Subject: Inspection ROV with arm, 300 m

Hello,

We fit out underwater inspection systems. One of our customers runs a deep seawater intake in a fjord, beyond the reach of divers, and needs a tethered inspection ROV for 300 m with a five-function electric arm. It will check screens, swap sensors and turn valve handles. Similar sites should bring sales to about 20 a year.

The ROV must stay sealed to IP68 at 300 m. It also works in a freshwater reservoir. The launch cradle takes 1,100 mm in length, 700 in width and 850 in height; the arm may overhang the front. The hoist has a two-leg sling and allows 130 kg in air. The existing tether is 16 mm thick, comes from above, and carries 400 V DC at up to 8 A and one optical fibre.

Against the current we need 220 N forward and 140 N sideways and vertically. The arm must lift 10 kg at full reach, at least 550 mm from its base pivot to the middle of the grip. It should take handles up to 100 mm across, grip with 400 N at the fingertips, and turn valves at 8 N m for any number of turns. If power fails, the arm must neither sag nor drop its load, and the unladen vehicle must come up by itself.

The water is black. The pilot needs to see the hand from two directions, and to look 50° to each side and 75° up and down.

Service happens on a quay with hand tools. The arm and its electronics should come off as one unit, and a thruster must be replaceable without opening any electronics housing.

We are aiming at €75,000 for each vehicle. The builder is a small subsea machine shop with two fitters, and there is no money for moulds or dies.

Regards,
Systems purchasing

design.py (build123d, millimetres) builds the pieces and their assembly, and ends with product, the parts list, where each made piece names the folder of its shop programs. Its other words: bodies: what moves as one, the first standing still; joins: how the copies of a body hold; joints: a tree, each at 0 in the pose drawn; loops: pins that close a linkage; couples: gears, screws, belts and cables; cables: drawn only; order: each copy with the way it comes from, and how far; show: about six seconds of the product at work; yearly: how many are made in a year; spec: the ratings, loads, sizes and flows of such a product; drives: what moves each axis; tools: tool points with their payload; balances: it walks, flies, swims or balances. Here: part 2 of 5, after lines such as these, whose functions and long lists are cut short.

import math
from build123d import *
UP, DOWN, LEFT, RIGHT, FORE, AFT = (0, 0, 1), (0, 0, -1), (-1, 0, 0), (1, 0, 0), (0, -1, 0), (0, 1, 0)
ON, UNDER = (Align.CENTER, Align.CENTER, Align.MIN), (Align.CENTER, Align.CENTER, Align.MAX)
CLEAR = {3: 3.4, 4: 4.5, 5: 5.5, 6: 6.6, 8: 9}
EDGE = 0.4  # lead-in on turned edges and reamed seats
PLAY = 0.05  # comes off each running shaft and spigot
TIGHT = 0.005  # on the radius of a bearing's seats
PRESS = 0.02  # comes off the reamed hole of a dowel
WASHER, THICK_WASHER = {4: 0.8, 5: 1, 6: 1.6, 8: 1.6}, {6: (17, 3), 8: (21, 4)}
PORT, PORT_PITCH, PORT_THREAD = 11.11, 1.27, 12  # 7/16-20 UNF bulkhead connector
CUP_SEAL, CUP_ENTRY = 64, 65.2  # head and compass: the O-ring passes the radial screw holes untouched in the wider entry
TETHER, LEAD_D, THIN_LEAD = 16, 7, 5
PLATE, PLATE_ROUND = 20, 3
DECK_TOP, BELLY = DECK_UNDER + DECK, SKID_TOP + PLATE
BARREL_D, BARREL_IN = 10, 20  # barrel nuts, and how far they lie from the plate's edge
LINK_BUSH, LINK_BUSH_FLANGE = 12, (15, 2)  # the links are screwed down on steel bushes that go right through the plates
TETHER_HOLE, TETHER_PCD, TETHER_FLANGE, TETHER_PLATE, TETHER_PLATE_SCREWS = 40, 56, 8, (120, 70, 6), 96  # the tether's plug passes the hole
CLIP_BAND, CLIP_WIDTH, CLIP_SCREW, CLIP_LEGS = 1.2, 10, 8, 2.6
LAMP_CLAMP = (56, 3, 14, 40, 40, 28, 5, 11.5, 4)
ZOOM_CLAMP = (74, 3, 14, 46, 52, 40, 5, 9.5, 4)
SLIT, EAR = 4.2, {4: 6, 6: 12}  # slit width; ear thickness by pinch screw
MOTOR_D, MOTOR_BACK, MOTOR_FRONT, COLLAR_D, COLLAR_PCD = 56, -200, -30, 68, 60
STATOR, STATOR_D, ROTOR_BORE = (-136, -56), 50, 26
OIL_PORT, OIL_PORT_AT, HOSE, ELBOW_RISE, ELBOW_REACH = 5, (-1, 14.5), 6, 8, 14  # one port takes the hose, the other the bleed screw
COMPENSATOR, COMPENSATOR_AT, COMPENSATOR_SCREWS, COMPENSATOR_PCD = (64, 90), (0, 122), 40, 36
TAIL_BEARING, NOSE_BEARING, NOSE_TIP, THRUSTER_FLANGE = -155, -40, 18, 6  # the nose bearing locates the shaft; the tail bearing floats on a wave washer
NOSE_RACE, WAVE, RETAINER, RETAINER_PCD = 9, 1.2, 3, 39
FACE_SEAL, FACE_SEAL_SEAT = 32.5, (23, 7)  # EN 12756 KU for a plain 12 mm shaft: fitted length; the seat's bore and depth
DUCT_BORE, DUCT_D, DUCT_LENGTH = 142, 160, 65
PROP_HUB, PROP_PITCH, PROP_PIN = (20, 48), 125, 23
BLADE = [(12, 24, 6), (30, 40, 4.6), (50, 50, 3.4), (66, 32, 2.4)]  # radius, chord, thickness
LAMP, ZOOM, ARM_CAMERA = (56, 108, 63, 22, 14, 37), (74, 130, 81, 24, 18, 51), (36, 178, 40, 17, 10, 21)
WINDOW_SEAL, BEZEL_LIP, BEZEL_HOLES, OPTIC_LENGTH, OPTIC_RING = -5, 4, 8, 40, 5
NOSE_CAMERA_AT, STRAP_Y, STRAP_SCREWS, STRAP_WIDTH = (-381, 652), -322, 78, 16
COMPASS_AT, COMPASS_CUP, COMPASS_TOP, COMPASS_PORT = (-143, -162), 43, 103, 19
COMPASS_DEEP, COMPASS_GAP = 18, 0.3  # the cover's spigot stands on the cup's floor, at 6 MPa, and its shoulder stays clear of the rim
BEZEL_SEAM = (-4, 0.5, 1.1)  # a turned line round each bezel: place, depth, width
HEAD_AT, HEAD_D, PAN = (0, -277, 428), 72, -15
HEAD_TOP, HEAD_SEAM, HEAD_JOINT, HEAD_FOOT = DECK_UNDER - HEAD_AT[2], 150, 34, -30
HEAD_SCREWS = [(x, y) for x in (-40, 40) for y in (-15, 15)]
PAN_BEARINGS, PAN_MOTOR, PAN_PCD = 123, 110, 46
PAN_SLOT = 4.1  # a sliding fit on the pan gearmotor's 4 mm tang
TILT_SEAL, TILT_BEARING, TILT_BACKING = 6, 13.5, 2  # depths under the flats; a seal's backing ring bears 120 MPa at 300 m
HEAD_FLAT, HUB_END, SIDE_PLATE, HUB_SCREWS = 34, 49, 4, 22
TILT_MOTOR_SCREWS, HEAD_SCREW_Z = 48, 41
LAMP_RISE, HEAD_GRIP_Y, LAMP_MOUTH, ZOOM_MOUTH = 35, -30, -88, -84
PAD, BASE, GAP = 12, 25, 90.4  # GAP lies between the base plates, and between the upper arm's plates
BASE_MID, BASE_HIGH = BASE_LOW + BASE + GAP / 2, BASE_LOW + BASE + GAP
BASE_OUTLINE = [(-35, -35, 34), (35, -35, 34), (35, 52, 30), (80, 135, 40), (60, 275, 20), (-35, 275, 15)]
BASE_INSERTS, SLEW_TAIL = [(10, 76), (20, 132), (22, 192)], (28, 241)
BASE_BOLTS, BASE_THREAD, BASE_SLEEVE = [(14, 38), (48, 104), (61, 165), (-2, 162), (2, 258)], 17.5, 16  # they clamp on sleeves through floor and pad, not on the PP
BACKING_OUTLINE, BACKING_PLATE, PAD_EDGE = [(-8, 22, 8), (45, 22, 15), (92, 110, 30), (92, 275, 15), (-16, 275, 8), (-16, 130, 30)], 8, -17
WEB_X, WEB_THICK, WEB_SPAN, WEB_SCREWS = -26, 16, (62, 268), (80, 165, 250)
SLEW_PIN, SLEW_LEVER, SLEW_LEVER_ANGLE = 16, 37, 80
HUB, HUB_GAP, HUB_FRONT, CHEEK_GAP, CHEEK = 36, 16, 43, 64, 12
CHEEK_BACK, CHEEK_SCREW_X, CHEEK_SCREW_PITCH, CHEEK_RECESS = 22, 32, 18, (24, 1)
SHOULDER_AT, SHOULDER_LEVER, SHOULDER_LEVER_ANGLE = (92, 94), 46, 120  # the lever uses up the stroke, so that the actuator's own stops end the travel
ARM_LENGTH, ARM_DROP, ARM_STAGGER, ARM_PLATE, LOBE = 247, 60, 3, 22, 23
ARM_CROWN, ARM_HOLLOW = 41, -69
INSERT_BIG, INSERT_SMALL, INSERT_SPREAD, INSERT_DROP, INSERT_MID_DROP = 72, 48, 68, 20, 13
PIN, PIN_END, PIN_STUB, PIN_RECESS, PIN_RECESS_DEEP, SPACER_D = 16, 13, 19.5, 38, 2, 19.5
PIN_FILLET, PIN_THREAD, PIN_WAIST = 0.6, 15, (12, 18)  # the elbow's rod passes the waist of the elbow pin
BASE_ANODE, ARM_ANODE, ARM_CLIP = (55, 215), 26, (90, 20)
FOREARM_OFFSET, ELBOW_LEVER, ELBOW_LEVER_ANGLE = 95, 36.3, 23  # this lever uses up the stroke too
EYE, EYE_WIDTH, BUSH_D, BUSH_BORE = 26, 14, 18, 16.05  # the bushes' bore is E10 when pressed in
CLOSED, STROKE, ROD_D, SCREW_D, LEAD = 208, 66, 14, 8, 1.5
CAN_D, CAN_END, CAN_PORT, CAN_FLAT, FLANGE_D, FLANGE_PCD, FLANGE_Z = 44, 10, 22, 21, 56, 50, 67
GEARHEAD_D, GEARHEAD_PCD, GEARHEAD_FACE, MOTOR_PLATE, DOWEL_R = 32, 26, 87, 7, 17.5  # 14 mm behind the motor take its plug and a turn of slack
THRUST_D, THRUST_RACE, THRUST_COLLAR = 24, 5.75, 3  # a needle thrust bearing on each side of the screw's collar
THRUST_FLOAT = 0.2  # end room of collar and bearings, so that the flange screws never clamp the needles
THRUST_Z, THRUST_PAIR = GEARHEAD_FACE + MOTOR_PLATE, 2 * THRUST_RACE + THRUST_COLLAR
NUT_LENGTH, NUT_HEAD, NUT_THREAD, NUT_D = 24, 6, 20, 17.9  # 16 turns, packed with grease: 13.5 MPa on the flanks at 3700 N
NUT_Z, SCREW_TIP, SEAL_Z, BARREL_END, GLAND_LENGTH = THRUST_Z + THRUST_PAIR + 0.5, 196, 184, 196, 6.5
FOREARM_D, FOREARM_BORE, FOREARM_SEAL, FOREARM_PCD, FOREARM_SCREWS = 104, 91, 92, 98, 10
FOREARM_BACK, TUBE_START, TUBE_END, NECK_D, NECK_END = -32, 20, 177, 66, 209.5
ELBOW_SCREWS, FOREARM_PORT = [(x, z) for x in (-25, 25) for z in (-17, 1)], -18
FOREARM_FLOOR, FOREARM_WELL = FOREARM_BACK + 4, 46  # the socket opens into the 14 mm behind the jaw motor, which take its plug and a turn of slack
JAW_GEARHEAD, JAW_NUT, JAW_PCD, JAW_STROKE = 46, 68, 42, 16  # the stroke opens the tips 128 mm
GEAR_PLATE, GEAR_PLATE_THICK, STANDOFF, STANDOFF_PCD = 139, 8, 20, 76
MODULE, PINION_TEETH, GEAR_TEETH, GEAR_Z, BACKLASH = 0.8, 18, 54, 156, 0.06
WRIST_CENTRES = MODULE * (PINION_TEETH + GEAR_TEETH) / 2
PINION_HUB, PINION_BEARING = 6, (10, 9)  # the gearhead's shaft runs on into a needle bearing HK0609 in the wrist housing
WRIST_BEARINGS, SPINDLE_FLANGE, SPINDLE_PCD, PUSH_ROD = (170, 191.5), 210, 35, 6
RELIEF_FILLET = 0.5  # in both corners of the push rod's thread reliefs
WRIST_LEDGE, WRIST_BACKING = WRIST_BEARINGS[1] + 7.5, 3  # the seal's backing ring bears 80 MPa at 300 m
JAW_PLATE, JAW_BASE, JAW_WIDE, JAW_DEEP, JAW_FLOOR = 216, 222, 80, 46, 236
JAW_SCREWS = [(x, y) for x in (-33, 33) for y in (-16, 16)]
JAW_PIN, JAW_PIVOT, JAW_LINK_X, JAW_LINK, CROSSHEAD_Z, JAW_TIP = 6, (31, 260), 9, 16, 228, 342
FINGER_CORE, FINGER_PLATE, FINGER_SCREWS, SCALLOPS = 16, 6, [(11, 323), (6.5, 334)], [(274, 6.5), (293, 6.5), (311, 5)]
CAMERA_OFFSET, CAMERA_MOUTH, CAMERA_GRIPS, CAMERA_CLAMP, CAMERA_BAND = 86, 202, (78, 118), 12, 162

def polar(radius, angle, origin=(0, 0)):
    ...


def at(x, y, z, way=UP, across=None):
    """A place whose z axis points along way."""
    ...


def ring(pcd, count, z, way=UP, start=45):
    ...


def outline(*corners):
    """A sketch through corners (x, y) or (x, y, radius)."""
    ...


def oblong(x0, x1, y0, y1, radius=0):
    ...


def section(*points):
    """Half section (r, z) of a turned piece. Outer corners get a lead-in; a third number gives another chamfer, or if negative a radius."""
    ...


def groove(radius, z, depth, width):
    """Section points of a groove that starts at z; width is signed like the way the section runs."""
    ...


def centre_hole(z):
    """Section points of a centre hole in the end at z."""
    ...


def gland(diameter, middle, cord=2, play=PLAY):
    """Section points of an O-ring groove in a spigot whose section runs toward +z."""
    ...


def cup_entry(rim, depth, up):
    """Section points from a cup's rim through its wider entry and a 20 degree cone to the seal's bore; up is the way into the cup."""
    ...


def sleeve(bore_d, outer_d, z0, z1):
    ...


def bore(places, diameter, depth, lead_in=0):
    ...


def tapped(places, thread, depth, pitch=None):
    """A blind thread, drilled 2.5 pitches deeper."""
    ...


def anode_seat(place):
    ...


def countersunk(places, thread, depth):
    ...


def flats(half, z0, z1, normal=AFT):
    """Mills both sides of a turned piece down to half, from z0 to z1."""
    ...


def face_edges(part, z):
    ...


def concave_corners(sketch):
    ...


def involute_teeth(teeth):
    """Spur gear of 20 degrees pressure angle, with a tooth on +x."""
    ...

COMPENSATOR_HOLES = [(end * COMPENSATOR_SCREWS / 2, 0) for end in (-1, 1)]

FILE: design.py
def make_bearing_retainer():
    with BuildPart() as retainer:
        Cylinder(23, RETAINER, align=ON)
        bore([at(0, 0, RETAINER)], 27, RETAINER)
        bore(ring(RETAINER_PCD, 3, RETAINER, start=0), CLEAR[3], RETAINER)
    return retainer.part


def make_thruster_shaft():
    seat, end, tail, nose = (ROTOR_BORE - 0.03) / 2, PROP_HUB[1] - 0.5, 5 + TIGHT, 7.5 + TIGHT
    race = NOSE_BEARING + NOSE_RACE
    with BuildPart() as shaft:
        revolve(section((0, TAIL_BEARING), (tail, TAIL_BEARING), (tail, TAIL_BEARING + 6), (6.5, TAIL_BEARING + 6), (6.5, STATOR[0]), (seat, STATOR[0]), (seat, STATOR[1]),
                        (14.5, STATOR[1]), (14.5, STATOR[1] + 3), (9, STATOR[1] + 3), (9, NOSE_BEARING), (nose, NOSE_BEARING),
                        *groove(nose, race, nose - 7.15, 1.1), (nose, race + 3), (6, race + 3), (6, end, 0.8),  # groove for a DIN 471 circlip
                        (3.1, end), (3.1, end + 2.5), (4, end + 2.5, 0), (4, end + 16, 0.8), *centre_hole(end + 16)))
        bore([at(7, 0, PROP_PIN, RIGHT)], 3 - PRESS, 14)
    return shaft.part


def make_duct():
    inner, outer, hub = DUCT_BORE / 2, DUCT_D / 2, MOTOR_FRONT + THRUSTER_FLANGE
    with BuildPart() as duct:
        with BuildSketch(Plane.XZ):
            with BuildLine():
                ThreePointArc((outer, 3), (outer - 2.5, 0), (outer - 5.5, 2))
                ThreePointArc((outer - 5.5, 2), (inner + 1, 11), (inner, 22))
                Polyline((inner, 22), (inner, DUCT_LENGTH - 15), (inner + 1, DUCT_LENGTH), (inner + 4, DUCT_LENGTH), (outer, 3))
            make_face()
        revolve()
        revolve(sleeve(50.5, COLLAR_D, hub, hub + 6))
        for angle in range(0, 360, 90):
            extrude(Plane.XZ.rotated((0, 0, angle)) * outline((27, hub + 1), (33, hub + 1), (outer - 3, 3), (outer - 5, 14), (27, hub + 8)), 2.5, both=True)
        bore(ring(COLLAR_PCD, 4, hub + 6), CLEAR[4], 6)
    return duct.part


def make_propeller(hand=1):
    middle = sum(PROP_HUB) / 2
    with BuildPart() as blade:
        for radius, chord, thickness in BLADE:
            with BuildSketch(Plane.YZ.offset(radius)):
                with Locations((0, middle)):
                    Ellipse(chord / 2, thickness / 2, rotation=math.degrees(math.atan(PROP_PITCH / (2 * math.pi * radius))))
        loft()
    with BuildPart() as propeller:
        revolve(section((6.1, PROP_HUB[0]), (16, PROP_HUB[0]), (16, PROP_HUB[1] - 6), (12, PROP_HUB[1]), (6.1, PROP_HUB[1])))
        with PolarLocations(0, 3, 30):
            add(blade.part)
        with Locations((0, 0, PROP_HUB[0])):
            Box(23, 3.2, PROP_PIN + 1.5 - PROP_HUB[0], align=ON, mode=Mode.SUBTRACT)
        if hand < 0:
            mirror(about=Plane.XZ, mode=Mode.REPLACE)
    return propeller.part


# ================================================================ lamps, cameras and compass; z = 0 is the tube's mouth
def window_d(sizes):
    return sizes[0] - 8


def optic_front(sizes):
    """The module's face, behind window and retaining ring."""
    return -sizes[4] - OPTIC_RING - 0.5


def make_optic_housing(sizes):
    r, back, thread = sizes[0] / 2, -sizes[1], sizes[3] - BEZEL_LIP - 5
    seat, window, optic, front = window_d(sizes) / 2, -sizes[4], sizes[5] / 2, optic_front(sizes)
    with BuildPart() as housing:
        revolve(section((PORT / 2, back, 0), (r, back, 1), (r, -thread - 2), (r - 1.8, -thread - 2), (r - 1.8, -thread), (r - 1, -thread, 0), (r - 1, 0, 0.7),
                        (seat, 0, 0.8), (seat, window), (optic + 0.5, window, 0), (optic + 0.5, front - 2), (optic, front - 2, 0), (optic, front - OPTIC_LENGTH),
                        (optic - 2, front - OPTIC_LENGTH, 0), (optic - 2, back + 14), (PORT / 2, back + 14, 0)))
    return housing.part


def make_optic_ring(sizes):
    """Screws into the housing and clamps the module on its ledge: a camera stays upright, and a lamp sheds its heat into the tube."""
    with BuildPart() as retainer:
        revolve(sleeve(sizes[5] - 6, sizes[5] + 1, 0, OPTIC_RING))
        bore(ring(sizes[5] - 3, 2, OPTIC_RING, start=0), 1.5, 2)  # for a pin spanner
    return retainer.part


def make_bezel(sizes):
    r, thread, outer, back = sizes[0] / 2, sizes[3] - BEZEL_LIP - 6, sizes[2] / 2, BEZEL_LIP - sizes[3]
    opening = window_d(sizes) / 2 - 2
    with BuildPart() as bezel:
        revolve(section((r + 0.1, back), (outer, back), *groove(outer, *BEZEL_SEAM), (outer, BEZEL_LIP, -1.5), (opening, BEZEL_LIP, 2), (opening, 0), (r - 0.8, 0), (r - 0.8, -2),
                        (r - 1, -2, 0), (r - 1, -thread, 0), (r + 0.1, -thread)))
        bore(ring(opening + outer + 0.5, BEZEL_HOLES, BEZEL_LIP), 2, 2)  # for a pin spanner
    return bezel.part


def make_window(sizes):
    r = (window_d(sizes) - PLAY) / 2
    with BuildPart() as window:
        revolve(section((0, -sizes[4]), (r, -sizes[4]), *gland(window_d(sizes), WINDOW_SEAL), (r, 0), (0, 0)))
    return window.part


def make_camera_strap():
    """Presses the nose camera into its bed; z = 0 is its middle, y = 0 the camera's axis."""
    foot, r = DECK_TOP + 1 - NOSE_CAMERA_AT[1], LAMP[0] / 2
    with BuildPart() as strap:
        extrude(outline((-49, foot), (49, foot), (49, 8, 2), (31, 8, 3), (31, 38, 22), (-31, 38, 22), (-31, 8, 3), (-49, 8, 2)), STRAP_WIDTH / 2, both=True)
        Cylinder(r, STRAP_WIDTH, mode=Mode.SUBTRACT)
        extrude(oblong(-r, r, foot, 0), STRAP_WIDTH / 2, both=True, mode=Mode.SUBTRACT)
        bore([at(side * STRAP_SCREWS / 2, 8, 0, AFT) for side in (-1, 1)], CLEAR[6], 8 - foot)
    return strap.part


def make_compass_cup():
    with BuildPart() as cup:
        revolve(section((0, 0), (37, 0, 2), (37, COMPASS_CUP), *cup_entry(COMPASS_CUP, 8, -1), (CUP_SEAL / 2, COMPASS_CUP - COMPASS_DEEP), (0, COMPASS_CUP - COMPASS_DEEP)))
        bore([at(COMPASS_PORT, 0, 0, DOWN)], PORT, COMPASS_CUP - COMPASS_DEEP)
        bore([Rot(0, 0, a) * at(37.5, 0, COMPASS_CUP - 5, RIGHT) for a in (0, 120, 240)], CLEAR[3], 6.5)
    return cup.part


def make_compass_cover():
    """Ribbed, and of plastic so that the compass sees the field; it hangs from the top deck. z = 0 is level with the cup's rim."""
    spigot, root = (CUP_SEAL - PLAY) / 2, (CUP_ENTRY - PLAY) / 2
    with BuildPart() as cover:
        revolve(section((20.5, -COMPASS_DEEP), (spigot, -COMPASS_DEEP, 0.8), *gland(CUP_SEAL, -12.5), (spigot, -7.5), (root, -7.5, 0), (root, COMPASS_GAP), (34, COMPASS_GAP),
                        *[p for z in range(10, COMPASS_TOP - 12, 14) for p in groove(34, z, 2.5, 5)],
                        (34, COMPASS_TOP, 2), (0, COMPASS_TOP), (0, COMPASS_TOP - 42), (20.5, COMPASS_TOP - 42)))
        tapped([at(0, 0, COMPASS_TOP)], 8, 24)
        tapped([Rot(0, 0, a) * at(CUP_ENTRY / 2, 0, -5, RIGHT) for a in (0, 120, 240)], 3, 6.5)
    return cover.part


# ================================================================ camera head
def make_head_neck():
    r, nut = HEAD_D / 2, PAN_BEARINGS - 8
    with BuildPart() as neck:
        revolve(section((0, nut), (10, nut, 0.7), (10, PAN_BEARINGS - 1.5, 0), (9.3, PAN_BEARINGS - 1.5), (9.3, PAN_BEARINGS), (10, PAN_BEARINGS, 0), (10, PAN_BEARINGS + 14),
                        (11, PAN_BEARINGS + 14, 0.5), (11, HEAD_SEAM), (r, HEAD_SEAM, 1), (r, HEAD_TOP - 5), (50, HEAD_TOP - 5), (50, HEAD_TOP), (32, HEAD_TOP),
                        (32, HEAD_SEAM + 8), (0, HEAD_SEAM + 8)))
        extrude(Pos(0, 0, nut) * oblong(-11, 11, -PAN_SLOT / 2, PAN_SLOT / 2), 6, mode=Mode.SUBTRACT)  # takes the pan gearmotor's tang
        bore([at(x, y, HEAD_TOP) for x, y in HEAD_SCREWS], CLEAR[6], 5)
    return neck.part


def head_screw_places(radius):
    return [Rot(0, 0, a) * at(radius, 0, HEAD_SCREW_Z, RIGHT) for a in (0, 120, 240)]


def make_pan_housing():
    r, top = HEAD_D / 2, HEAD_SEAM - 1
    with BuildPart() as housing:
        revolve(section((r, HEAD_JOINT), (r, top, 1), (17.5, top), (17.5, top - 7.5), (11.3, top - 7.5, 0), (11.3, PAN_BEARINGS + 15),  # this wall backs the seal up to the neck
                        (14.5, PAN_BEARINGS + 15), (14.5, PAN_BEARINGS + 14, 0), (16 - TIGHT, PAN_BEARINGS + 14), (16 - TIGHT, PAN_BEARINGS), (31.5, PAN_BEARINGS), (31.5, HEAD_JOINT + 22),
                        (CUP_SEAL / 2, HEAD_JOINT + 21), *cup_entry(HEAD_JOINT, 10.5, 1)[::-1]))
        tapped(ring(PAN_PCD, 3, PAN_BEARINGS, DOWN), 4, 10)
        bore(head_screw_places(r + 0.5), CLEAR[4], 5.5)
    return housing.part


def make_pan_spacer():
    with BuildPart() as spacer:
        revolve(sleeve(29, 56, PAN_MOTOR, PAN_BEARINGS))
        bore(ring(PAN_PCD, 3, PAN_BEARINGS), CLEAR[4], PAN_BEARINGS - PAN_MOTOR)
    return spacer.part


def make_tilt_housing():
    r, spigot, root = HEAD_D / 2, (CUP_SEAL - PLAY) / 2, (CUP_ENTRY - PLAY) / 2
    sides = [at(side * HEAD_FLAT, 0, 0, (side, 0, 0)) for side in (-1, 1)]
    with BuildPart() as housing:
        revolve(section((PORT / 2, HEAD_FOOT, 0), (r, HEAD_FOOT, 1.5), (r, HEAD_JOINT), (root, HEAD_JOINT), (root, HEAD_JOINT + 10, 0), (spigot, HEAD_JOINT + 10),
                        *gland(CUP_SEAL, HEAD_JOINT + 15), (spigot, HEAD_JOINT + 20, 0.8), (28, HEAD_JOINT + 20), (28, HEAD_JOINT + 12), (20, HEAD_JOINT + 12), (20, HEAD_FOOT + PORT_THREAD), (PORT / 2, HEAD_FOOT + PORT_THREAD, 0)))
        flats(HEAD_FLAT, -20, 20, RIGHT)
        bore(sides, 24, TILT_SEAL + TILT_BACKING, EDGE)
        bore(sides, 21 - 2 * TIGHT, TILT_BEARING)
        bore(sides, 18, 20)
        tapped(head_screw_places(CUP_ENTRY / 2), 4, 6.5)
        tapped([at(0, side * TILT_MOTOR_SCREWS / 2, HEAD_JOINT + 12) for side in (-1, 1)], 3, 7)
    return housing.part


def make_tilt_shaft():
    with BuildPart() as shaft:
        revolve(section((0, -HUB_END), (6, -HUB_END, 0.8), (6, HUB_END, 0.8), *centre_hole(HUB_END)))
        for z in (-HUB_END + 7, 12, HUB_END - 7):  # seats of the set screws
            with Locations((6, 0, z)):
                Box(1.2, 12, 8, mode=Mode.SUBTRACT)
    return shaft.part


def make_tilt_hub():
    """z = 0 is its outer face."""
    with BuildPart() as hub:
        revolve(sleeve(12.02, 32, HEAD_FLAT + 1.1 - HUB_END, 0))
        tapped([at(0, side * HUB_SCREWS / 2, 0) for side in (-1, 1)], 4, 9.5)
        bore([at(16.5, 0, -7, RIGHT)], 5, 12)
    return hub.part


def make_carrier(plan, rises, clamp_sizes):
    """Side plate of the camera head: x runs aft, y up, +z outward."""
    with BuildPart() as plate:
        extrude(plan, SIDE_PLATE)
        countersunk([at(side * HUB_SCREWS / 2, 0, SIDE_PLATE) for side in (-1, 1)], 4, SIDE_PLATE)
        bore([at(HEAD_GRIP_Y, z + side * clamp_sizes[5] / 2, SIDE_PLATE) for z in rises for side in (-1, 1)], CLEAR[5], SIDE_PLATE)
    return plate.part


def make_lamp_carrier():
    return make_carrier(outline((-62, -59, 6), (-15, -59, 8), (20, -18, 8), (20, 18, 8), (-15, 59, 8), (-62, 59, 6)), (-LAMP_RISE, LAMP_RISE), LAMP_CLAMP)


def make_zoom_carrier():
    return make_carrier(outline((-41, -29, 6), (-15, -29, 8), (20, -15, 8), (20, 15, 8), (-15, 29, 8), (-41, 29, 6)), (0,), ZOOM_CLAMP)


# ================================================================ arm: base, shoulder and upper arm
SLEW_ROD_PIN = polar(SLEW_LEVER, SLEW_LEVER_ANGLE)
SHOULDER_TAIL = polar(SHOULDER_LEVER, SHOULDER_LEVER_ANGLE, SHOULDER_AT)
ELBOW_ROD_PIN = polar(ELBOW_LEVER, 90 - ELBOW_LEVER_ANGLE, (-FOREARM_OFFSET, 0))
ARM_PINS = [(0, 0), (ARM_STAGGER, -ARM_DROP), (ARM_LENGTH, 0), (ARM_LENGTH - ARM_STAGGER, -ARM_DROP)]  # shoulder, elbow actuator's tail, shoulder rod, elbow
ARM_INSERTS = [(ARM_LENGTH / 2 + side * INSERT_SPREAD, -INSERT_DROP) for side in (-1, 1)]
ARM_MID_INSERT = (ARM_LENGTH / 2, -INSERT_MID_DROP)
HUB_LEVELS = [BASE_MID + side * (HUB + HUB_GAP) / 2 for side in (-1, 1)]
CHEEK_SCREW_Z = [z + side * CHEEK_SCREW_PITCH / 2 for z in HUB_LEVELS for side in (-1, 1)]


def make_base_pad():
    with BuildPart() as pad:
        extrude(outline((PAD_EDGE, 24, 8), (30, 24, 8), *BASE_OUTLINE[3:5], (PAD_EDGE, BASE_OUTLINE[5][1], 8)), PAD)
        bore([at(x, y, PAD) for x, y in BASE_BOLTS], BASE_SLEEVE, PAD)
        bore([at(*SLEW_TAIL, PAD)], 20, PAD)
    return pad.part


def make_backing_plate():
    """Lies under the skid's floor, and spreads the arm's moment into it."""
    with BuildPart() as plate:
        extrude(outline(*BACKING_OUTLINE), BACKING_PLATE)
        countersunk([at(x, y, 0, DOWN) for x, y in BASE_BOLTS], 8, BACKING_PLATE)
    return plate.part


def make_base_sleeve():
    with BuildPart() as spacer:
        revolve(sleeve(8.5, BASE_SLEEVE - 2 * PLAY, 0, PLATE + PAD))
    return spacer.part


def make_base_plate():
    """Upper and lower plate are alike."""
    with BuildPart() as plate:
        extrude(outline(*BASE_OUTLINE), BASE)
        fillet(face_edges(plate, 0) + face_edges(plate, BASE), 2)
        bore([at(0, 0, BASE)], SLEW_PIN, BASE, EDGE)
        bore([at(*SLEW_TAIL, BASE), at(*SLEW_TAIL, 0, DOWN)], PIN_END, BASE, PIN_FILLET)
        anode_seat(at(*BASE_ANODE, BASE))
        bore([at(x, y, BASE) for x, y in BASE_INSERTS], INSERT_SMALL, BASE)
        bore([at(WEB_X, y, BASE) for y in WEB_SCREWS], CLEAR[8], BASE)
        tapped([at(x, y, 0, DOWN) for x, y in BASE_BOLTS], 8, BASE_THREAD)
    return plate.part


def make_base_web():
    """Drawn lying: x runs aft, y up."""
    with BuildPart() as web:
        extrude(oblong(*WEB_SPAN, -GAP / 2, GAP / 2), WEB_THICK / 2, both=True)
        for fore, aft in zip(WEB_SCREWS, WEB_SCREWS[1:]):
            extrude(oblong(fore + 12, aft - 12, -32, 32, 12), WEB_THICK / 2, both=True, mode=Mode.SUBTRACT)
        tapped([at(y, side * GAP / 2, 0, (0, side, 0)) for y in WEB_SCREWS for side in (-1, 1)], 8, 22)
    return web.part


def make_slew_pin():
    """z = 0 lies on the upper base plate."""
    length, r = GAP + 2 * BASE - 0.2, (SLEW_PIN - PLAY) / 2
    with BuildPart() as pin:
        revolve(section((0, -length), (r, -length, 0.8), (r, 0), (20, 0), (20, 4, 1.5), (0, 4)))
        tapped([at(0, 0, -length, DOWN)], 8, 16)
        tapped([at(0, 0, 4)], 8, 18)  # for drawing the pin; a screw keeps it clean
        bore([at(side * 12, 0, 4) for side in (-1, 1)], 4.5, 4)  # for a pin spanner
    return pin.part


def make_slew_hub():
    """Two of these, with the slew rod's eye between them, carry the shoulder cheeks."""
    with BuildSketch() as plan:
        add(outline((HUB_FRONT, -CHEEK_GAP / 2), (HUB_FRONT, CHEEK_GAP / 2), (-CHEEK_GAP / 2, CHEEK_GAP / 2, 31), (-CHEEK_GAP / 2, -CHEEK_GAP / 2, 31)))
        with Locations(SLEW_ROD_PIN):
            Circle(12.5)
        fillet(concave_corners(plan), 3.2)
    with BuildPart() as hub:
        extrude(plan.sketch, HUB / 2, both=True)
        bore([at(0, 0, HUB / 2), at(0, 0, -HUB / 2, DOWN)], SLEW_PIN + 2, HUB, EDGE)
        bore([at(*SLEW_ROD_PIN, HUB / 2), at(*SLEW_ROD_PIN, -HUB / 2, DOWN)], PIN - PRESS, HUB, EDGE)
        tapped([at(CHEEK_SCREW_X, side * CHEEK_GAP / 2, end * CHEEK_SCREW_PITCH / 2, (0, side, 0)) for side in (-1, 1) for end in (-1, 1)], 6, 15)
        anode_seat(at(HUB_FRONT, 0, 0, RIGHT))
    return hub.part


def make_cheek(plan, pivot, rod_pin, screws, thread, hand, port=None, recess=None):
    """Half of a fork: z = 0 is the inner face; the mirrored one has hand -1."""
    with BuildPart() as cheek:
        extrude(plan, CHEEK)
        bore([at(*pivot, CHEEK)], BUSH_D, CHEEK, EDGE)
        bore([at(*rod_pin, 0, DOWN)], PIN_END, CHEEK, PIN_FILLET)
        countersunk([at(x, y, CHEEK) for x, y in screws], thread, CHEEK)
        if port:
            bore([at(*port, CHEEK)], 23, CHEEK)
        if recess:
            bore([at(*rod_pin, CHEEK)], *recess)
        if hand < 0:
            mirror(about=Plane.XZ, mode=Mode.REPLACE)
    return cheek.part


def make_shoulder_cheek(hand=1):
    low, high = HUB_LEVELS[0] - HUB / 2, HUB_LEVELS[1] + HUB / 2
    plan = outline((CHEEK_BACK, low, 2), (80, low, 25), (119, 88, 18), (80, high, 18), (CHEEK_BACK, high, 2))
    return make_cheek(plan, SHOULDER_AT, SHOULDER_TAIL, [(CHEEK_SCREW_X, z) for z in CHEEK_SCREW_Z], 6, hand, recess=CHEEK_RECESS)


def make_elbow_cheek(hand=1):
    plan = outline((33, FOREARM_BACK, 2), (33, 10, 2), (-62, 10, 8), (-74, 45, 11), (-95, 45, 11), (-117, -8, 17), (-88, -26, 20), (-10, FOREARM_BACK, 40))
    return make_cheek(plan, (-FOREARM_OFFSET, 0), ELBOW_ROD_PIN, ELBOW_SCREWS, 5, hand, (0, FOREARM_PORT))

def make_arm_plate():
    """The shoulder pin is the origin; the plate is symmetric, so it serves on both sides. z = 0 is the inner face."""
    middle, reach = ARM_LENGTH / 2, LOBE + 1
    corners = [(-reach, 16), (ARM_LENGTH + reach, 16), (ARM_LENGTH + reach - 5, -ARM_DROP - 29), (5 - reach, -ARM_DROP - 29)]
    with BuildSketch() as plan:
        with BuildLine():
            ThreePointArc(corners[0], (middle, ARM_CROWN), corners[1])
            Line(corners[1], corners[2])
            ThreePointArc(corners[2], (middle, ARM_HOLLOW), corners[3])
            Line(corners[3], corners[0])
        make_face()
        fillet(plan.vertices(), LOBE)
    with BuildPart() as plate:
        extrude(plan.sketch, ARM_PLATE)
        fillet(face_edges(plate, 0) + face_edges(plate, ARM_PLATE), 2)
        bore([at(x, y, 0, DOWN) for x, y in ARM_PINS], PIN_END, ARM_PLATE, PIN_FILLET)
        anode_seat(at(middle, ARM_ANODE, 0, DOWN))
        tapped([at(x, ARM_CLIP[1], 0, DOWN) for x in (ARM_CLIP[0], ARM_LENGTH - ARM_CLIP[0])], 4, 12)
        bore([at(x, y, ARM_PLATE) for x, y in ARM_PINS], PIN_RECESS, PIN_RECESS_DEEP)
        bore([at(x, y, ARM_PLATE) for x, y in ARM_INSERTS], INSERT_BIG, ARM_PLATE)
        bore([at(*ARM_MID_INSERT, ARM_PLATE)], INSERT_SMALL, ARM_PLATE)
    return plate.part


def make_foam_insert(diameter, thickness):
    with BuildPart() as insert:
        Cylinder(diameter / 2 - 0.1, thickness, align=ON)
    return insert.part


def make_pin(span, stub, screwed, waisted=False):
    """A pivot pin whose shoulders space two plates."""
    r, end, tip = (PIN - PLAY) / 2, (PIN_END - 0.02) / 2, span / 2 + stub
    half = [(PIN_WAIST[0] / 2, PIN_WAIST[1] / 2), (r, PIN_WAIST[1] / 2 + 2)] * waisted + [(r, span / 2, 0.1), (end, span / 2, -PIN_FILLET), (end, tip), (0, tip)]
    with BuildPart() as pin:
        revolve(section(*[(x, -z, *edge) for x, z, *edge in half[::-1]], *half))
        if screwed:
            tapped([at(0, 0, tip), at(0, 0, -tip, DOWN)], 6, PIN_THREAD)
    return pin.part


def make_spacer(span):
    """Keeps an actuator's eye in the middle of a pin; z = 0 is the pin's middle."""
    with BuildPart() as spacer:
        revolve(sleeve(PIN + 0.1, SPACER_D, EYE_WIDTH / 2 + 0.2, span / 2))
    return spacer.part


# ================================================================ linear actuator, three alike
def make_motor_can():
    r, nose, eye = CAN_D / 2, (42 - PLAY) / 2, EYE / 2
    with BuildPart() as can:
        revolve(section((0, -eye), (eye, -eye, 0.1 - eye), (eye, CAN_END), (r, CAN_END, 1), (r, FLANGE_Z - 5), (FLANGE_D / 2, FLANGE_Z - 5), (FLANGE_D / 2, FLANGE_Z), (nose, FLANGE_Z),
                        *gland(42, FLANGE_Z + 4.5), (nose, GEARHEAD_FACE, 0.8), (17, GEARHEAD_FACE), (17, CAN_END + 3), (0, CAN_END + 3)))
        flats(EYE_WIDTH / 2, -eye, CAN_END)
        bore([at(0, EYE_WIDTH / 2, 0, AFT)], BUSH_D, EYE_WIDTH, EDGE)
        with Locations((r, 0, CAN_PORT)):
            Box(2 * (r - CAN_FLAT), 30, 14, mode=Mode.SUBTRACT)
        bore([at(CAN_FLAT, 0, CAN_PORT, RIGHT)], 8, 6)
        bore(ring(FLANGE_PCD, 4, FLANGE_Z), CLEAR[3], 5)
    return can.part


def make_motor_plate(diameter=41.9, bolted=False):
    """Carries the gearhead and backs the thrust bearings; z = 0 lies on the gearhead."""
    with BuildPart() as plate:
        revolve(sleeve(16.05, diameter, 0, MOTOR_PLATE))
        countersunk(ring(GEARHEAD_PCD, 4, MOTOR_PLATE), 3, MOTOR_PLATE)
        if bolted:
            bore(ring(JAW_PCD, 4, MOTOR_PLATE, start=0), CLEAR[3], MOTOR_PLATE)
        else:
            bore([at(DOWEL_R, 0, MOTOR_PLATE)], 3.1, MOTOR_PLATE)
    return plate.part


def thrust_seat(z):
    """Section points, toward -z, of the pocket for a screw's collar and bearings, which opens at z."""
    return [(9, z + THRUST_PAIR + THRUST_FLOAT), (THRUST_D / 2 + 0.1, z + THRUST_PAIR + THRUST_FLOAT), (THRUST_D / 2 + 0.1, z)]


def make_barrel(diameter):
    r, collar, gland_seat = diameter / 2, max(FLANGE_D, diameter) / 2, BARREL_END - GLAND_LENGTH
    outside = [(collar, FLANGE_Z), (collar, THRUST_Z + 7, 1.5), (r, THRUST_Z + 7), (r, BARREL_END, 1)] if r < collar else [(r, FLANGE_Z), (r, BARREL_END - 20), (r + 4, BARREL_END - 20), (r + 4, BARREL_END, 1)]
    with BuildPart() as barrel:
        revolve(section((21, FLANGE_Z, 0.8), *outside, (12, BARREL_END, 0), (12, gland_seat + 2, 0), (12.2, gland_seat + 2), (12.2, gland_seat), (11, gland_seat, 0.3), (11, SEAL_Z), (7.2, SEAL_Z, 0),
                        (7.2, NUT_Z + NUT_HEAD + STROKE, 0), (9, NUT_Z + NUT_HEAD + STROKE), *thrust_seat(THRUST_Z), (21, THRUST_Z)))
        tapped(ring(FLANGE_PCD, 4, FLANGE_Z, DOWN), 3, 8.5)
        bore([at(DOWEL_R, 0, THRUST_Z, DOWN)], 3 - PRESS, 5)
    return barrel.part


def make_gland_bush():
    """Guides the rod; of plastic, as it lies in the sea against aluminium; M24 x 1, so that the seal behind it can be changed."""
    with BuildPart() as bush:
        revolve(sleeve(ROD_D + 2 * PLAY, 24, BARREL_END - GLAND_LENGTH, BARREL_END))
        bore([at(side * 9.3, 0, BARREL_END) for side in (-1, 1)], 2, 3)  # for a pin spanner
    return bush.part


def nut_socket(z, end):
    """Section points, toward -z, of a bore for the screw's tip up to end, and the M12 x 1 thread for a lead nut whose head lies at z."""
    thread = z + NUT_THREAD
    return [(0, end), (4.25, end), (4.25, thread + 2.5, 0), (5.5, thread + 2.5), (5.5, thread, 0), (6, thread), (6, z, 0)]


def make_actuator_rod():
    """Drawn fully in; the lead screw runs up inside it."""
    r, eye, back = ROD_D / 2, EYE / 2, NUT_Z + NUT_HEAD
    with BuildPart() as rod:
        revolve(section(*nut_socket(back, SCREW_TIP + 0.5), (r, back, 0.3), (r, CLOSED - 11), (eye, CLOSED - 7), (eye, CLOSED + eye, 0.1 - eye), (0, CLOSED + eye)))
        flats(EYE_WIDTH / 2, CLOSED - 11, CLOSED + eye)
        bore([at(0, EYE_WIDTH / 2, CLOSED, AFT)], BUSH_D, EYE_WIDTH, EDGE)
    return rod.part


# ================================================================ forearm
def forearm_screws(z, way=UP):
    return ring(FOREARM_PCD, FOREARM_SCREWS, z, way, 0)


def make_forearm_cap():
    spigot, r = (FOREARM_SEAL - PLAY) / 2, FOREARM_D / 2
    with BuildPart() as cap:
        revolve(section((0, FOREARM_BACK), (46, FOREARM_BACK, 1.5), (46, TUBE_START - 6), (r, TUBE_START - 6), (r, TUBE_START), (spigot, TUBE_START), *gland(FOREARM_SEAL, TUBE_START + 5),
                        (spigot, TUBE_START + 10, 0.8), (40, TUBE_START + 10), (40, TUBE_START - 2), (FOREARM_WELL / 2, TUBE_START - 2), (FOREARM_WELL / 2, FOREARM_FLOOR), (0, FOREARM_FLOOR)))
        flats(CHEEK_GAP / 2, FOREARM_BACK, TUBE_START - 6)
        bore(forearm_screws(TUBE_START), CLEAR[3], 6)
        tapped([at(x, side * CHEEK_GAP / 2, z, (0, side, 0)) for x, z in ELBOW_SCREWS for side in (-1, 1)], 5, 10)
        bore([at(0, CHEEK_GAP / 2, FOREARM_PORT, AFT)], PORT, 14)
    return cap.part


def make_forearm_tube():
    r, seal, inner = FOREARM_D / 2, FOREARM_SEAL / 2, FOREARM_BORE / 2
    with BuildPart() as tube:
        revolve(section((seal, TUBE_START, 0.6), (r, TUBE_START), (r, TUBE_END), (seal, TUBE_END, 0.6), (seal, TUBE_END - 11), (inner, TUBE_END - 12), (inner, TUBE_START + 12), (seal, TUBE_START + 11)))
        tapped(forearm_screws(TUBE_START, DOWN) + forearm_screws(TUBE_END), 3, 7.5)
    return tube.part


def make_wrist_housing():
    spigot, r, seat, (rear, front) = (FOREARM_SEAL - PLAY) / 2, FOREARM_D / 2, 18.5 - TIGHT, WRIST_BEARINGS
    with BuildPart() as housing:
        revolve(section((seat, TUBE_END - 10), (spigot, TUBE_END - 10, 0.8), *gland(FOREARM_SEAL, TUBE_END - 5), (spigot, TUBE_END), (r, TUBE_END), (r, TUBE_END + 6), (45, TUBE_END + 6),
                        (45, TUBE_END + 11, 1.5), (NECK_D / 2, TUBE_END + 11), (NECK_D / 2, NECK_END, 1), (20, NECK_END), (20, WRIST_LEDGE), (seat, WRIST_LEDGE), (seat, front), (16.8, front), (16.8, rear + 7), (seat, rear + 7)))
        bore(forearm_screws(TUBE_END + 6), CLEAR[3], 6)
        tapped(ring(STANDOFF_PCD, 3, TUBE_END - 10, DOWN, 60), 4, 10)
        bore([at(WRIST_CENTRES, 0, TUBE_END - 10, DOWN)], PINION_BEARING[0] - PRESS, PINION_BEARING[1] + 1.5, EDGE)
    return housing.part


def make_seal_backing_ring(shaft_d, seat_d, thickness):
    """Holds a shaft seal against the sea."""
    with BuildPart() as backing:
        Cylinder(seat_d / 2 - 0.1, thickness, align=ON)
        bore([at(0, 0, thickness)], shaft_d + 0.6, thickness)
    return backing.part


def make_spindle():
    (rear, front), seat, bore_r = WRIST_BEARINGS, 12.5 + TIGHT, PUSH_ROD / 2 + 0.1
    with BuildPart() as spindle:
        revolve(section((bore_r, GEAR_Z - 8, 0), (10, GEAR_Z - 8, 0.7), (10, GEAR_Z - 1.5, 0), (9.3, GEAR_Z - 1.5), (9.3, GEAR_Z), (9.99, GEAR_Z, 0), (9.99, rear + 0.5), (seat, rear + 0.5), (seat, front + 7),
                        (14, front + 7, 0.6), (14, SPINDLE_FLANGE), (22, SPINDLE_FLANGE), (22, JAW_PLATE), (6, JAW_PLATE), (6, JAW_PLATE - 4.5), (bore_r, JAW_PLATE - 4.5, 0)))
        bore(ring(SPINDLE_PCD, 4, JAW_PLATE), 4, JAW_PLATE - SPINDLE_FLANGE)
        with BuildSketch(Plane.YZ.offset(7.5)):  # DIN 6885 keyway
            with Locations((0, GEAR_Z + 7)):
                SlotOverall(10, 4, rotation=90)
        extrude(amount=3, mode=Mode.SUBTRACT)
    return spindle.part


def make_wrist_gear():
    with BuildPart() as gear:
        extrude(involute_teeth(GEAR_TEETH), 10)
        revolve(sleeve(20, 28.5, 9, WRIST_BEARINGS[0] - GEAR_Z))
        bore([at(0, 0, 0, DOWN)], 20, 14, EDGE)
        extrude(oblong(0, 11.8, -2, 2), 14, mode=Mode.SUBTRACT)
    return gear.part


def make_wrist_pinion():
    with BuildPart() as pinion:
        extrude(involute_teeth(PINION_TEETH), 12)
        revolve(sleeve(6.02, 12, -PINION_HUB, 1))
        bore([at(0, 0, 12)], 6.02, 12 + PINION_HUB)
        extrude(oblong(0, 4, -1, 1), 12, both=True, mode=Mode.SUBTRACT)
    return pinion.part


def make_gear_plate():
    with BuildPart() as plate:
        revolve(section((12, 0, 0), (44, 0), (44, GEAR_PLATE_THICK), (12, GEAR_PLATE_THICK, 0)))
        bore([at(WRIST_CENTRES, 0, 0, DOWN)], 16, GEAR_PLATE_THICK, EDGE)
        countersunk([Pos(WRIST_CENTRES, 0) * p for p in ring(GEARHEAD_PCD, 4, GEAR_PLATE_THICK)], 3, GEAR_PLATE_THICK)
        bore(ring(STANDOFF_PCD, 3, GEAR_PLATE_THICK, start=60), CLEAR[4], GEAR_PLATE_THICK)
    return plate.part


JAW_THRUST = JAW_GEARHEAD + MOTOR_PLATE
STEM_Z, JAW_SCREW_TIP = JAW_NUT + NUT_HEAD, JAW_NUT + NUT_LENGTH + JAW_STROKE
STEM_END, JAW_KEY = JAW_SCREW_TIP + 7, STEM_Z + 25
SWIVEL_NUT = STEM_END + 0.8
SWIVEL_WASHER, SWIVEL_END = SWIVEL_NUT + 5.2, GEAR_Z - 8 - JAW_STROKE - 0.2  # at full opening the cup stops on the spindle's end
ROD_NUT, ROD_FLATS, ROD_END = CROSSHEAD_Z - 3, (SWIVEL_END + 4, SWIVEL_END + 12), CROSSHEAD_Z + 9


def make_jaw_barrel():
    end = GEAR_PLATE + GEAR_PLATE_THICK
    with BuildPart() as barrel:
        revolve(section((25, JAW_THRUST), (25, JAW_THRUST + 5), (13.6, JAW_THRUST + 5), (13.6, JAW_THRUST + THRUST_PAIR + 3), (12.6, JAW_THRUST + THRUST_PAIR + 4), (12.6, GEAR_PLATE, 0),
                        (11.3, GEAR_PLATE), (11.3, GEAR_PLATE + 1.5), (12, GEAR_PLATE + 1.5, 0), (12, end, 0.7), (9, end), *thrust_seat(JAW_THRUST)))
        bore(ring(JAW_PCD, 4, JAW_THRUST, DOWN, 0), 3, 5)
        with BuildSketch(Plane.YZ.offset(-13)):  # the key pin keeps the nut from turning, and touches neither end
            with Locations((0, JAW_KEY + JAW_STROKE / 2)):
                SlotCenterToCenter(JAW_STROKE + 2, 4.2, rotation=90)
        extrude(amount=5, mode=Mode.SUBTRACT)
    return barrel.part


def make_swivel_stem():
    with BuildPart() as stem:
        revolve(section(*nut_socket(STEM_Z, JAW_SCREW_TIP + 0.5), (NUT_D / 2, STEM_Z), (NUT_D / 2, STEM_END - 7), (6.35, STEM_END - 7), (6.35, STEM_END - 5.5), (7, STEM_END - 5.5, 0), (7, STEM_END, 0.7),
                        (0, STEM_END)))
        bore([at(-9, 0, JAW_KEY, LEFT)], 4 - PRESS, 6)
    return stem.part


def make_swivel_cup():
    shoulder = SWIVEL_WASHER + WASHER[6] + 1.5
    with BuildPart() as cup:
        revolve(section((7, STEM_END - 7, 0), (NUT_D / 2, STEM_END - 7), (NUT_D / 2, SWIVEL_END), (3.2, SWIVEL_END, 0), (3.2, shoulder, 0), (6.5, shoulder), (6.5, STEM_END + 1.5, 0), (7, STEM_END + 1.5)))
    return cup.part


def make_push_rod():
    """Turned by its flats until the thin nut, which is locked on it, seats on the crosshead."""
    r, neck, ground, back = PUSH_ROD / 2, PUSH_ROD / 2 - 0.65, PUSH_ROD / 2 - 0.02, STEM_END + 0.1
    with BuildPart() as rod:
        revolve(section((0, back), (r, back, 0.6), (r, back + 6.5, 0), (neck, back + 6.5, -RELIEF_FILLET), (neck, back + 8, -RELIEF_FILLET), (ground, back + 8, 0),
                        (ground, ROD_NUT - 1.5, 0), (neck, ROD_NUT - 1.5, -RELIEF_FILLET), (neck, ROD_NUT, -RELIEF_FILLET), (r, ROD_NUT, 0), (r, ROD_END, 0.6), (0, ROD_END)))
        flats(2.5, *ROD_FLATS, RIGHT)
    return rod.part


# ================================================================ jaw
def make_jaw_plate():
    with BuildPart() as plate:
        extrude(oblong(-JAW_WIDE / 2, JAW_WIDE / 2, -JAW_DEEP / 2, JAW_DEEP / 2, 3), JAW_BASE - JAW_PLATE)
        top = JAW_BASE - JAW_PLATE
        bore([at(0, 0, top)], PUSH_ROD + 0.2, top)
        countersunk(ring(SPINDLE_PCD, 4, top), 4, top)
        bore([at(x, y, top) for x, y in JAW_SCREWS], CLEAR[5], top)
    return plate.part


def make_jaw_head():
    x, (pivot_x, pivot_z), slot = JAW_WIDE / 2, JAW_PIVOT, FINGER_CORE / 2 + FINGER_PLATE + 0.2
    ear, top = 2 * pivot_x - x, pivot_z + x - pivot_x
    with BuildPart() as head:
        extrude(Plane.XZ * outline((-x, JAW_BASE), (x, JAW_BASE), (x, top, 8.9), (ear, top, 8.9), (ear, JAW_FLOOR + 3, 5.5), (-ear, JAW_FLOOR + 3, 5.5), (-ear, top, 8.9), (-x, top, 8.9)), JAW_DEEP / 2, both=True)
        extrude(Pos(0, 0, JAW_FLOOR) * oblong(-x, x, -slot, slot), top, mode=Mode.SUBTRACT)
        bore([at(0, 0, JAW_BASE, DOWN)], 22, JAW_FLOOR - JAW_BASE)
        bore([at(side * pivot_x, JAW_DEEP / 2, pivot_z, AFT) for side in (-1, 1)], JAW_PIN, JAW_DEEP)
        tapped([at(x, y, JAW_BASE, DOWN) for x, y in JAW_SCREWS], 5, 9.5)
    return head.part


def make_crosshead():
    pins, half, end = JAW_PIVOT[1] - JAW_LINK, FINGER_CORE / 2 - 0.5, JAW_LINK_X + 5.5
    with BuildPart() as crosshead:
        extrude(Plane.XZ * outline((-6, CROSSHEAD_Z), (6, CROSSHEAD_Z), (6, JAW_FLOOR + 0.5, 3), (end, JAW_FLOOR + 0.5, 2), (end, pins + 5.5, 5), (-end, pins + 5.5, 5), (-end, JAW_FLOOR + 0.5, 2), (-6, JAW_FLOOR + 0.5, 3)), half, both=True)
        extrude(Pos(0, 0, pins - 6) * oblong(-end, end, -3.1, 3.1), 12, mode=Mode.SUBTRACT)
        bore([at(side * JAW_LINK_X, half, pins, AFT) for side in (-1, 1)], JAW_PIN - PRESS, 2 * half)
        bore([at(0, 0, CROSSHEAD_Z, DOWN)], PUSH_ROD, pins - 6 - CROSSHEAD_Z)
    return crosshead.part


def make_jaw_link():
    with BuildPart() as link:
        with BuildSketch():
            SlotCenterToCenter(JAW_LINK, 11)
        extrude(amount=3, both=True)
        bore([at(side * JAW_LINK / 2, 0, 3) for side in (-1, 1)], JAW_PIN + 0.03, 6)
    return link.part


def finger_outline(*inner):
    x, z = JAW_PIVOT
    return outline(*inner, (x + 11.8, z - 8.5, 8.4), (11, JAW_TIP, 3), (0.1, JAW_TIP))


def make_finger_plate(hand=1):
    """Drawn lying: y runs to the tip, z = 0 lies on the finger's core."""
    with BuildPart() as plate:
        extrude(finger_outline((0.1, JAW_PIVOT[1] + 2), (3, JAW_PIVOT[1] - 8.5, 3)), FINGER_PLATE)
        for z, radius in SCALLOPS:
            bore([at(0, z, FINGER_PLATE)], 2 * radius, FINGER_PLATE)
        bore([at(x, JAW_PIVOT[1], FINGER_PLATE) for x in (JAW_LINK_X, JAW_PIVOT[0])], JAW_PIN, FINGER_PLATE)
        countersunk([at(x, z, FINGER_PLATE) for x, z in FINGER_SCREWS], 4, FINGER_PLATE)
        if hand < 0:
            mirror(about=Plane.YZ, mode=Mode.REPLACE)
    return plate.part


def make_finger_core():
    with BuildPart() as core:
        extrude(finger_outline((0.1, 318), (13, 312, 6), (JAW_PIVOT[0] - 6.5, JAW_PIVOT[1] - 8.5, 6)), FINGER_CORE / 2, both=True)
        bore([at(*JAW_PIVOT, FINGER_CORE / 2)], JAW_PIN, FINGER_CORE)
        bore([at(x, z, FINGER_CORE / 2) for x, z in FINGER_SCREWS], 4, FINGER_CORE)
    return core.part


def make_jaw_pin(grip):
    """Grooved at each end for a DIN 6799 clip 5."""
    r, end = (JAW_PIN - 0.04) / 2, grip / 2 + 2.4
    with BuildPart() as pin:
        revolve(section((0, -end), (r, -end), *groove(r, -grip / 2 - 0.9, r - 2.5, 0.8), *groove(r, grip / 2 + 0.1, r - 2.5, 0.8), (r, end), (0, end)))
    return pin.part


CAMERA_PINCH = (FOREARM_D / 2 + CAMERA_OFFSET - ARM_CAMERA[0] / 2) / 2


def make_camera_clamp():
    """One screw across the slit draws both rings shut, on the forearm and on the camera."""
    with BuildSketch() as plan:
        Circle(FOREARM_D / 2 + 2.5)
        with Locations((CAMERA_OFFSET, 0)):
            Circle(ARM_CAMERA[0] / 2 + 2.5)
        add(oblong(0, CAMERA_OFFSET, -10, 10))
        fillet(concave_corners(plan), 2.6)
        Circle(FOREARM_D / 2, mode=Mode.SUBTRACT)
        with Locations((CAMERA_OFFSET, 0)):
            Circle(ARM_CAMERA[0] / 2, mode=Mode.SUBTRACT)
        add(oblong(0, CAMERA_OFFSET, -SLIT / 2, SLIT / 2), mode=Mode.SUBTRACT)
    with BuildPart() as clamp:
        extrude(plan.sketch, CAMERA_CLAMP / 2, both=True)
        bore([at(CAMERA_PINCH, 10, 0, AFT)], CLEAR[4], 10)
        bore([at(CAMERA_PINCH, -SLIT / 2, 0, AFT)], 4, 10 - SLIT / 2)
    return clamp.part


def make_camera_saddle():
    """Lies between the two clamps, hollowed for forearm and camera."""
    with BuildPart() as saddle:
        extrude(oblong(FOREARM_D / 2 - 5, CAMERA_OFFSET - ARM_CAMERA[0] / 2 + 5, -10, 10), (CAMERA_GRIPS[1] - CAMERA_GRIPS[0] - CAMERA_CLAMP) / 2, both=True)
        for x, diameter in ((0, FOREARM_D), (CAMERA_OFFSET, ARM_CAMERA[0])):
            with Locations((x, 0)):
                Cylinder(diameter / 2 + 2 * PLAY, CAMERA_GRIPS[1], mode=Mode.SUBTRACT)
    return saddle.part


def make_camera_band():
    with BuildPart() as band:
        revolve(sleeve(ARM_CAMERA[0] + 0.1, ARM_CAMERA[0] + 3, 0, 7))
    return band.part


# ================================================================ bought parts
def make_cap_screw(thread, length):
    head, key = {3: (5.5, 2.5), 4: (7, 3), 5: (8.5, 4), 6: (10, 5), 8: (13, 6)}[thread]
    with BuildPart() as screw:
        revolve(section((0, -length), (thread / 2, -length), (thread / 2, 0), (head / 2, 0, 0), (head / 2, thread, thread / 10), (0, thread)))
        extrude(Pos(0, 0, thread) * hexagon(key), -0.55 * thread, mode=Mode.SUBTRACT)
    return screw.part


def make_button_screw(thread, length):
    head, high, key = {3: (5.7, 1.65, 2), 4: (7.6, 2.2, 2.5), 5: (9.5, 2.75, 3), 6: (10.5, 3.3, 4), 8: (14, 4.4, 5)}[thread]
    with BuildPart() as screw:
        revolve(section((0, -length), (thread / 2, -length), (thread / 2, 0), (head / 2, 0, 0), (head / 2, 0.15 * high), (0.4 * head, 0.68 * high), (0.26 * head, high), (0, high)))
        extrude(Pos(0, 0, high) * hexagon(key), -0.6 * high, mode=Mode.SUBTRACT)
    return screw.part


def make_countersunk_screw(thread, length):
    with BuildPart() as screw:
        revolve(section((0, -length), (thread / 2, -length), (thread / 2, -0.62 * thread), (1.12 * thread, 0), (0, 0)))
        extrude(hexagon({3: 2, 4: 2.5, 5: 3, 6: 4, 8: 5}[thread]), -0.4 * thread, mode=Mode.SUBTRACT)
    return screw.part


def make_set_screw(thread, length):
    with BuildPart() as screw:
        revolve(section((0, -length), (thread / 2, -length), (thread / 2, 0, 0), (0, 0)))
        extrude(hexagon(thread / 2), -2.3, mode=Mode.SUBTRACT)
    return screw.part


def hexagon(across_flats):
    with BuildSketch() as sketch:
        RegularPolygon(across_flats / 2, 6, major_radius=False)
    return sketch.sketch


def make_nut(thread, across_flats, high, collar=0):
    with BuildPart() as nut:
        extrude(hexagon(across_flats), high)
        if collar:
            Cylinder(0.45 * across_flats, high + collar, align=ON)
        Cylinder(thread / 2, high + collar, align=ON, mode=Mode.SUBTRACT)
    return nut.part


def make_ring(bore_d, outer_d, width, edge=0):
    """Washers, bushes, bearing rings and seals."""
    with BuildPart() as part:
        revolve(section(*[(d / 2, z, edge) for d, z in ((bore_d, 0), (outer_d, 0), (outer_d, width), (bore_d, width))]))
    return part.part


def make_bearing_ring(bore_d, outer_d, width, inner):
    """The row of balls is drawn as a bead on the inner ring, in the outer ring's track."""
    split = bore_d / 2 + 0.16 * (outer_d - bore_d)
    with BuildPart() as race:
        add(make_ring(bore_d, 2 * split, width, 0.3) if inner else make_ring(2 * split + 0.1, outer_d, width, 0.3))
        with Locations((0, 0, width / 2)):
            Torus(split, width / 6 + (0 if inner else PLAY), mode=Mode.ADD if inner else Mode.SUBTRACT)
    return race.part


def make_lip_seal(shaft_d, outer_d, width, flare=0):
    """Its open side, +z, faces the sea; a rod seal's lips flare into rod and bore."""
    a, b = shaft_d / 2, outer_d / 2
    with BuildPart() as seal:
        revolve(section((a, 0, 0.3), (b, 0, 0.3), (b + flare, width, 0), (b - 1, width, 0), (b - 1.2, width / 2), (a + 1.2, width / 2), (a + 1, width, 0), (a - flare, width, 0)))
    return seal.part


def make_face_seal_seat():
    """Silicon carbide ring in its rubber cup; z = 0 is the floor of its bore."""
    with BuildPart() as seat_ring:
        revolve(sleeve(13, FACE_SEAL_SEAT[0], 0, FACE_SEAL_SEAT[1]))
    return seat_ring.part


def make_face_seal_head():
    """Carbon face, spring housing and drive collar; its rubber sleeve grips the shaft, and the propeller's hub backs it."""
    face = FACE_SEAL_SEAT[1]
    with BuildPart() as head:
        revolve(section((7, face, 0), (8.5, face, 0), (8.5, face + 1.5), (11, face + 1.5), *groove(11, face + 8, 0.8, 10), (11, FACE_SEAL), (5.955, FACE_SEAL), (5.955, face + 4), (7, face + 4)))
    return head.part


def make_wave_washer():
    """Three waves, at their working height; free, they stand 2.06 high."""
    def wave(radius):
        return Edge.make_spline([(*polar(radius, a), (WAVE - 0.3) / 2 * (1 + math.cos(math.radians(3 * a)))) for a in range(0, 360, 10)], periodic=True)
    with BuildPart() as washer:
        extrude(Face.make_surface_from_curves(wave(8.9), wave(10.8)), amount=0.3, dir=UP)
    return washer.part


def make_circlip():
    """DIN 471 for a 15 mm shaft, in its groove."""
    with BuildPart() as circlip:
        with BuildSketch():
            with Locations((-0.5, 0)):
                Circle(8.85)
            add(oblong(6, 10.7, -3.6, 3.6, 1.2))
            Circle(7.15, mode=Mode.SUBTRACT)
            add(oblong(0, 12, -0.6, 0.6), mode=Mode.SUBTRACT)
            with Locations((9, -2.1), (9, 2.1)):
                Circle(0.85, mode=Mode.SUBTRACT)
        extrude(amount=1)
    return circlip.part


def make_p_clip(size):
    """Its lower leg lies on z = 0; the leads run along y."""
    half, screw = CLIP_BAND / 2, size / 2 + CLIP_SCREW
    loop, bend, upper = size / 2 + half, 1 + half, CLIP_LEGS - half
    fall = math.degrees(math.asin((loop + half - upper - bend) / (loop + bend)))
    knee = polar(loop + bend, fall)[0]
    with BuildPart() as clip:
        with BuildLine(Plane.XZ) as path:
            Line((screw + 5, half), (0, half))
            CenterArc((0, loop + half), loop, -90, -270 - fall)
            CenterArc((knee, upper + bend), bend, 180 - fall, 90 + fall)
            Line((knee, upper), (screw + 5, upper))
        with BuildSketch(Plane((screw + 5, 0, half), x_dir=AFT, z_dir=LEFT)):
            Rectangle(CLIP_WIDTH, CLIP_BAND)
        sweep(path=path.line)
        bore([at(screw, 0, CLIP_LEGS)], 4.4, CLIP_LEGS)
    return clip.part


def make_tether_termination():
    """The tether's aramid is potted in its cone; the tapered boot keeps the bend wide. z = 0 lies on the deck."""
    with BuildPart() as termination:
        revolve(section((TETHER / 2, 0, 0), (35, 0), (35, TETHER_FLANGE), (18, TETHER_FLANGE, -1.5), (18, 42, 1.5), (15, 42), (10, 72), (TETHER / 2, 72, 0)))
        bore(ring(TETHER_PCD, 4, TETHER_FLANGE), CLEAR[6], TETHER_FLANGE)
    return termination.part


def make_flanged_bush(length):
    with BuildPart() as bush:
        revolve(section((BUSH_BORE / 2, 1 - length, 0), (BUSH_D / 2, 1 - length, 0.4), (BUSH_D / 2, 0), (BUSH_D / 2 + 3, 0), (BUSH_D / 2 + 3, 1), (BUSH_BORE / 2, 1)))
    return bush.part


def make_threaded_bush():
    """Its knurl is left out."""
    flange_d, flange = LINK_BUSH_FLANGE
    with BuildPart() as bush:
        revolve(section((4, -PLATE, 0), (LINK_BUSH / 2, -PLATE), (LINK_BUSH / 2, 0), (flange_d / 2, 0), (flange_d / 2, flange), (4, flange, 0)))
    return bush.part


COMPENSATOR_PORTS = ring(COMPENSATOR_PCD, 4, -COMPENSATOR[1], DOWN)


def make_compensator():
    """z = 0 lies under the deck. The sea and a spring press its rolling diaphragm on the oil; the inside is left out."""
    r, high = COMPENSATOR[0] / 2, COMPENSATOR[1]
    with BuildPart() as unit:
        revolve(section((0, -high), (r, -high, 1), (r, 30 - high, 1), (r - 3, 30 - high), (r - 3, 0), (0, 0)))
        bore([at(x, y, 0) for x, y in COMPENSATOR_HOLES], 6, 14)
        bore(COMPENSATOR_PORTS, OIL_PORT, 8)
        bore([Rot(0, 0, a) * at(r - 3, 0, -25, RIGHT) for a in range(45, 360, 90)], 8, 3)  # let the sea in behind the diaphragm
    return unit.part


def make_hose_elbow():
    """Banjo fitting with a union nut; its hose leaves toward +x."""
    with BuildPart() as elbow:
        revolve(section((0, -5), (OIL_PORT / 2, -5), (OIL_PORT / 2, 0), (4.5, 0, 0), (4.5, ELBOW_RISE + 4.5), (0, ELBOW_RISE + 4.5)))
        extrude(Plane.YZ * Pos(0, ELBOW_RISE) * hexagon(8), ELBOW_REACH)
        bore([at(ELBOW_REACH, 0, ELBOW_RISE, RIGHT)], HOSE, ELBOW_REACH - 6)
        bore([at(6, 0, ELBOW_RISE, RIGHT)], 2.5, 7)
        bore([at(0, 0, -5, DOWN)], 2.5, ELBOW_RISE + 6)
    return elbow.part


def make_bleed_screw():
    with BuildPart() as screw:
        revolve(section((0, -5), (OIL_PORT / 2, -5), (OIL_PORT / 2, 0), (4.5, 0, 0), (4.5, 3), (0, 3)))
        extrude(Pos(0, 0, 3) * hexagon(3), -2.2, mode=Mode.SUBTRACT)
    return screw.part


def make_o_ring(bore_d, cord):
    with BuildPart() as o_ring:
        Torus((bore_d + cord) / 2, cord / 2)
    return o_ring.part


def make_dowel(diameter, length):
    with BuildPart() as dowel:
        revolve(section((0, 0), (diameter / 2, 0), (diameter / 2, length), (0, length)))
    return dowel.part


def make_e_clip():
    with BuildPart() as clip:
        revolve(sleeve(5, 11, 0, 0.7))
        extrude(outline((1.4, -2), (6, -3.2), (6, 3.2), (1.4, 2)), 0.7, mode=Mode.SUBTRACT)
    return clip.part


def make_key():
    with BuildPart() as key:
        with BuildSketch():
            SlotOverall(10, 4)
        extrude(amount=4)
    return key.part


def make_standoff():
    with BuildPart() as standoff:
        extrude(hexagon(7), STANDOFF)
        Cylinder(2, 8, align=UNDER)
        bore([at(0, 0, STANDOFF)], 4, 10)
    return standoff.part


def make_barrel_nut():
    with BuildPart() as nut:
        Cylinder(BARREL_D / 2, PLATE, align=UNDER)
        bore([at(BARREL_D / 2, 0, -PLATE / 2, RIGHT)], 6, BARREL_D)
        Box(BARREL_D, 1.5, 1.5, align=UNDER, mode=Mode.SUBTRACT)
    return nut.part


def make_eye_bolt():
    with BuildPart() as bolt:
        revolve(section((0, -20.5), (6, -20.5, 1), (6, 0), (15, 0, 0), (15, 4.5), (3.4, 10), (0, 10)))
        with Locations(Location((0, 0, 26), (90, 0, 0))):
            Torus(21, 6)
    return bolt.part


def make_block(size, holes, diameter, depth):
    """A cased unit or a cast weight, standing on z = 0."""
    with BuildPart() as block:
        extrude(oblong(-size[0] / 2, size[0] / 2, -size[1] / 2, size[1] / 2, 4), size[2])
        bore([at(x, y, 0, DOWN) for x, y in holes], diameter, depth)
    return block.part
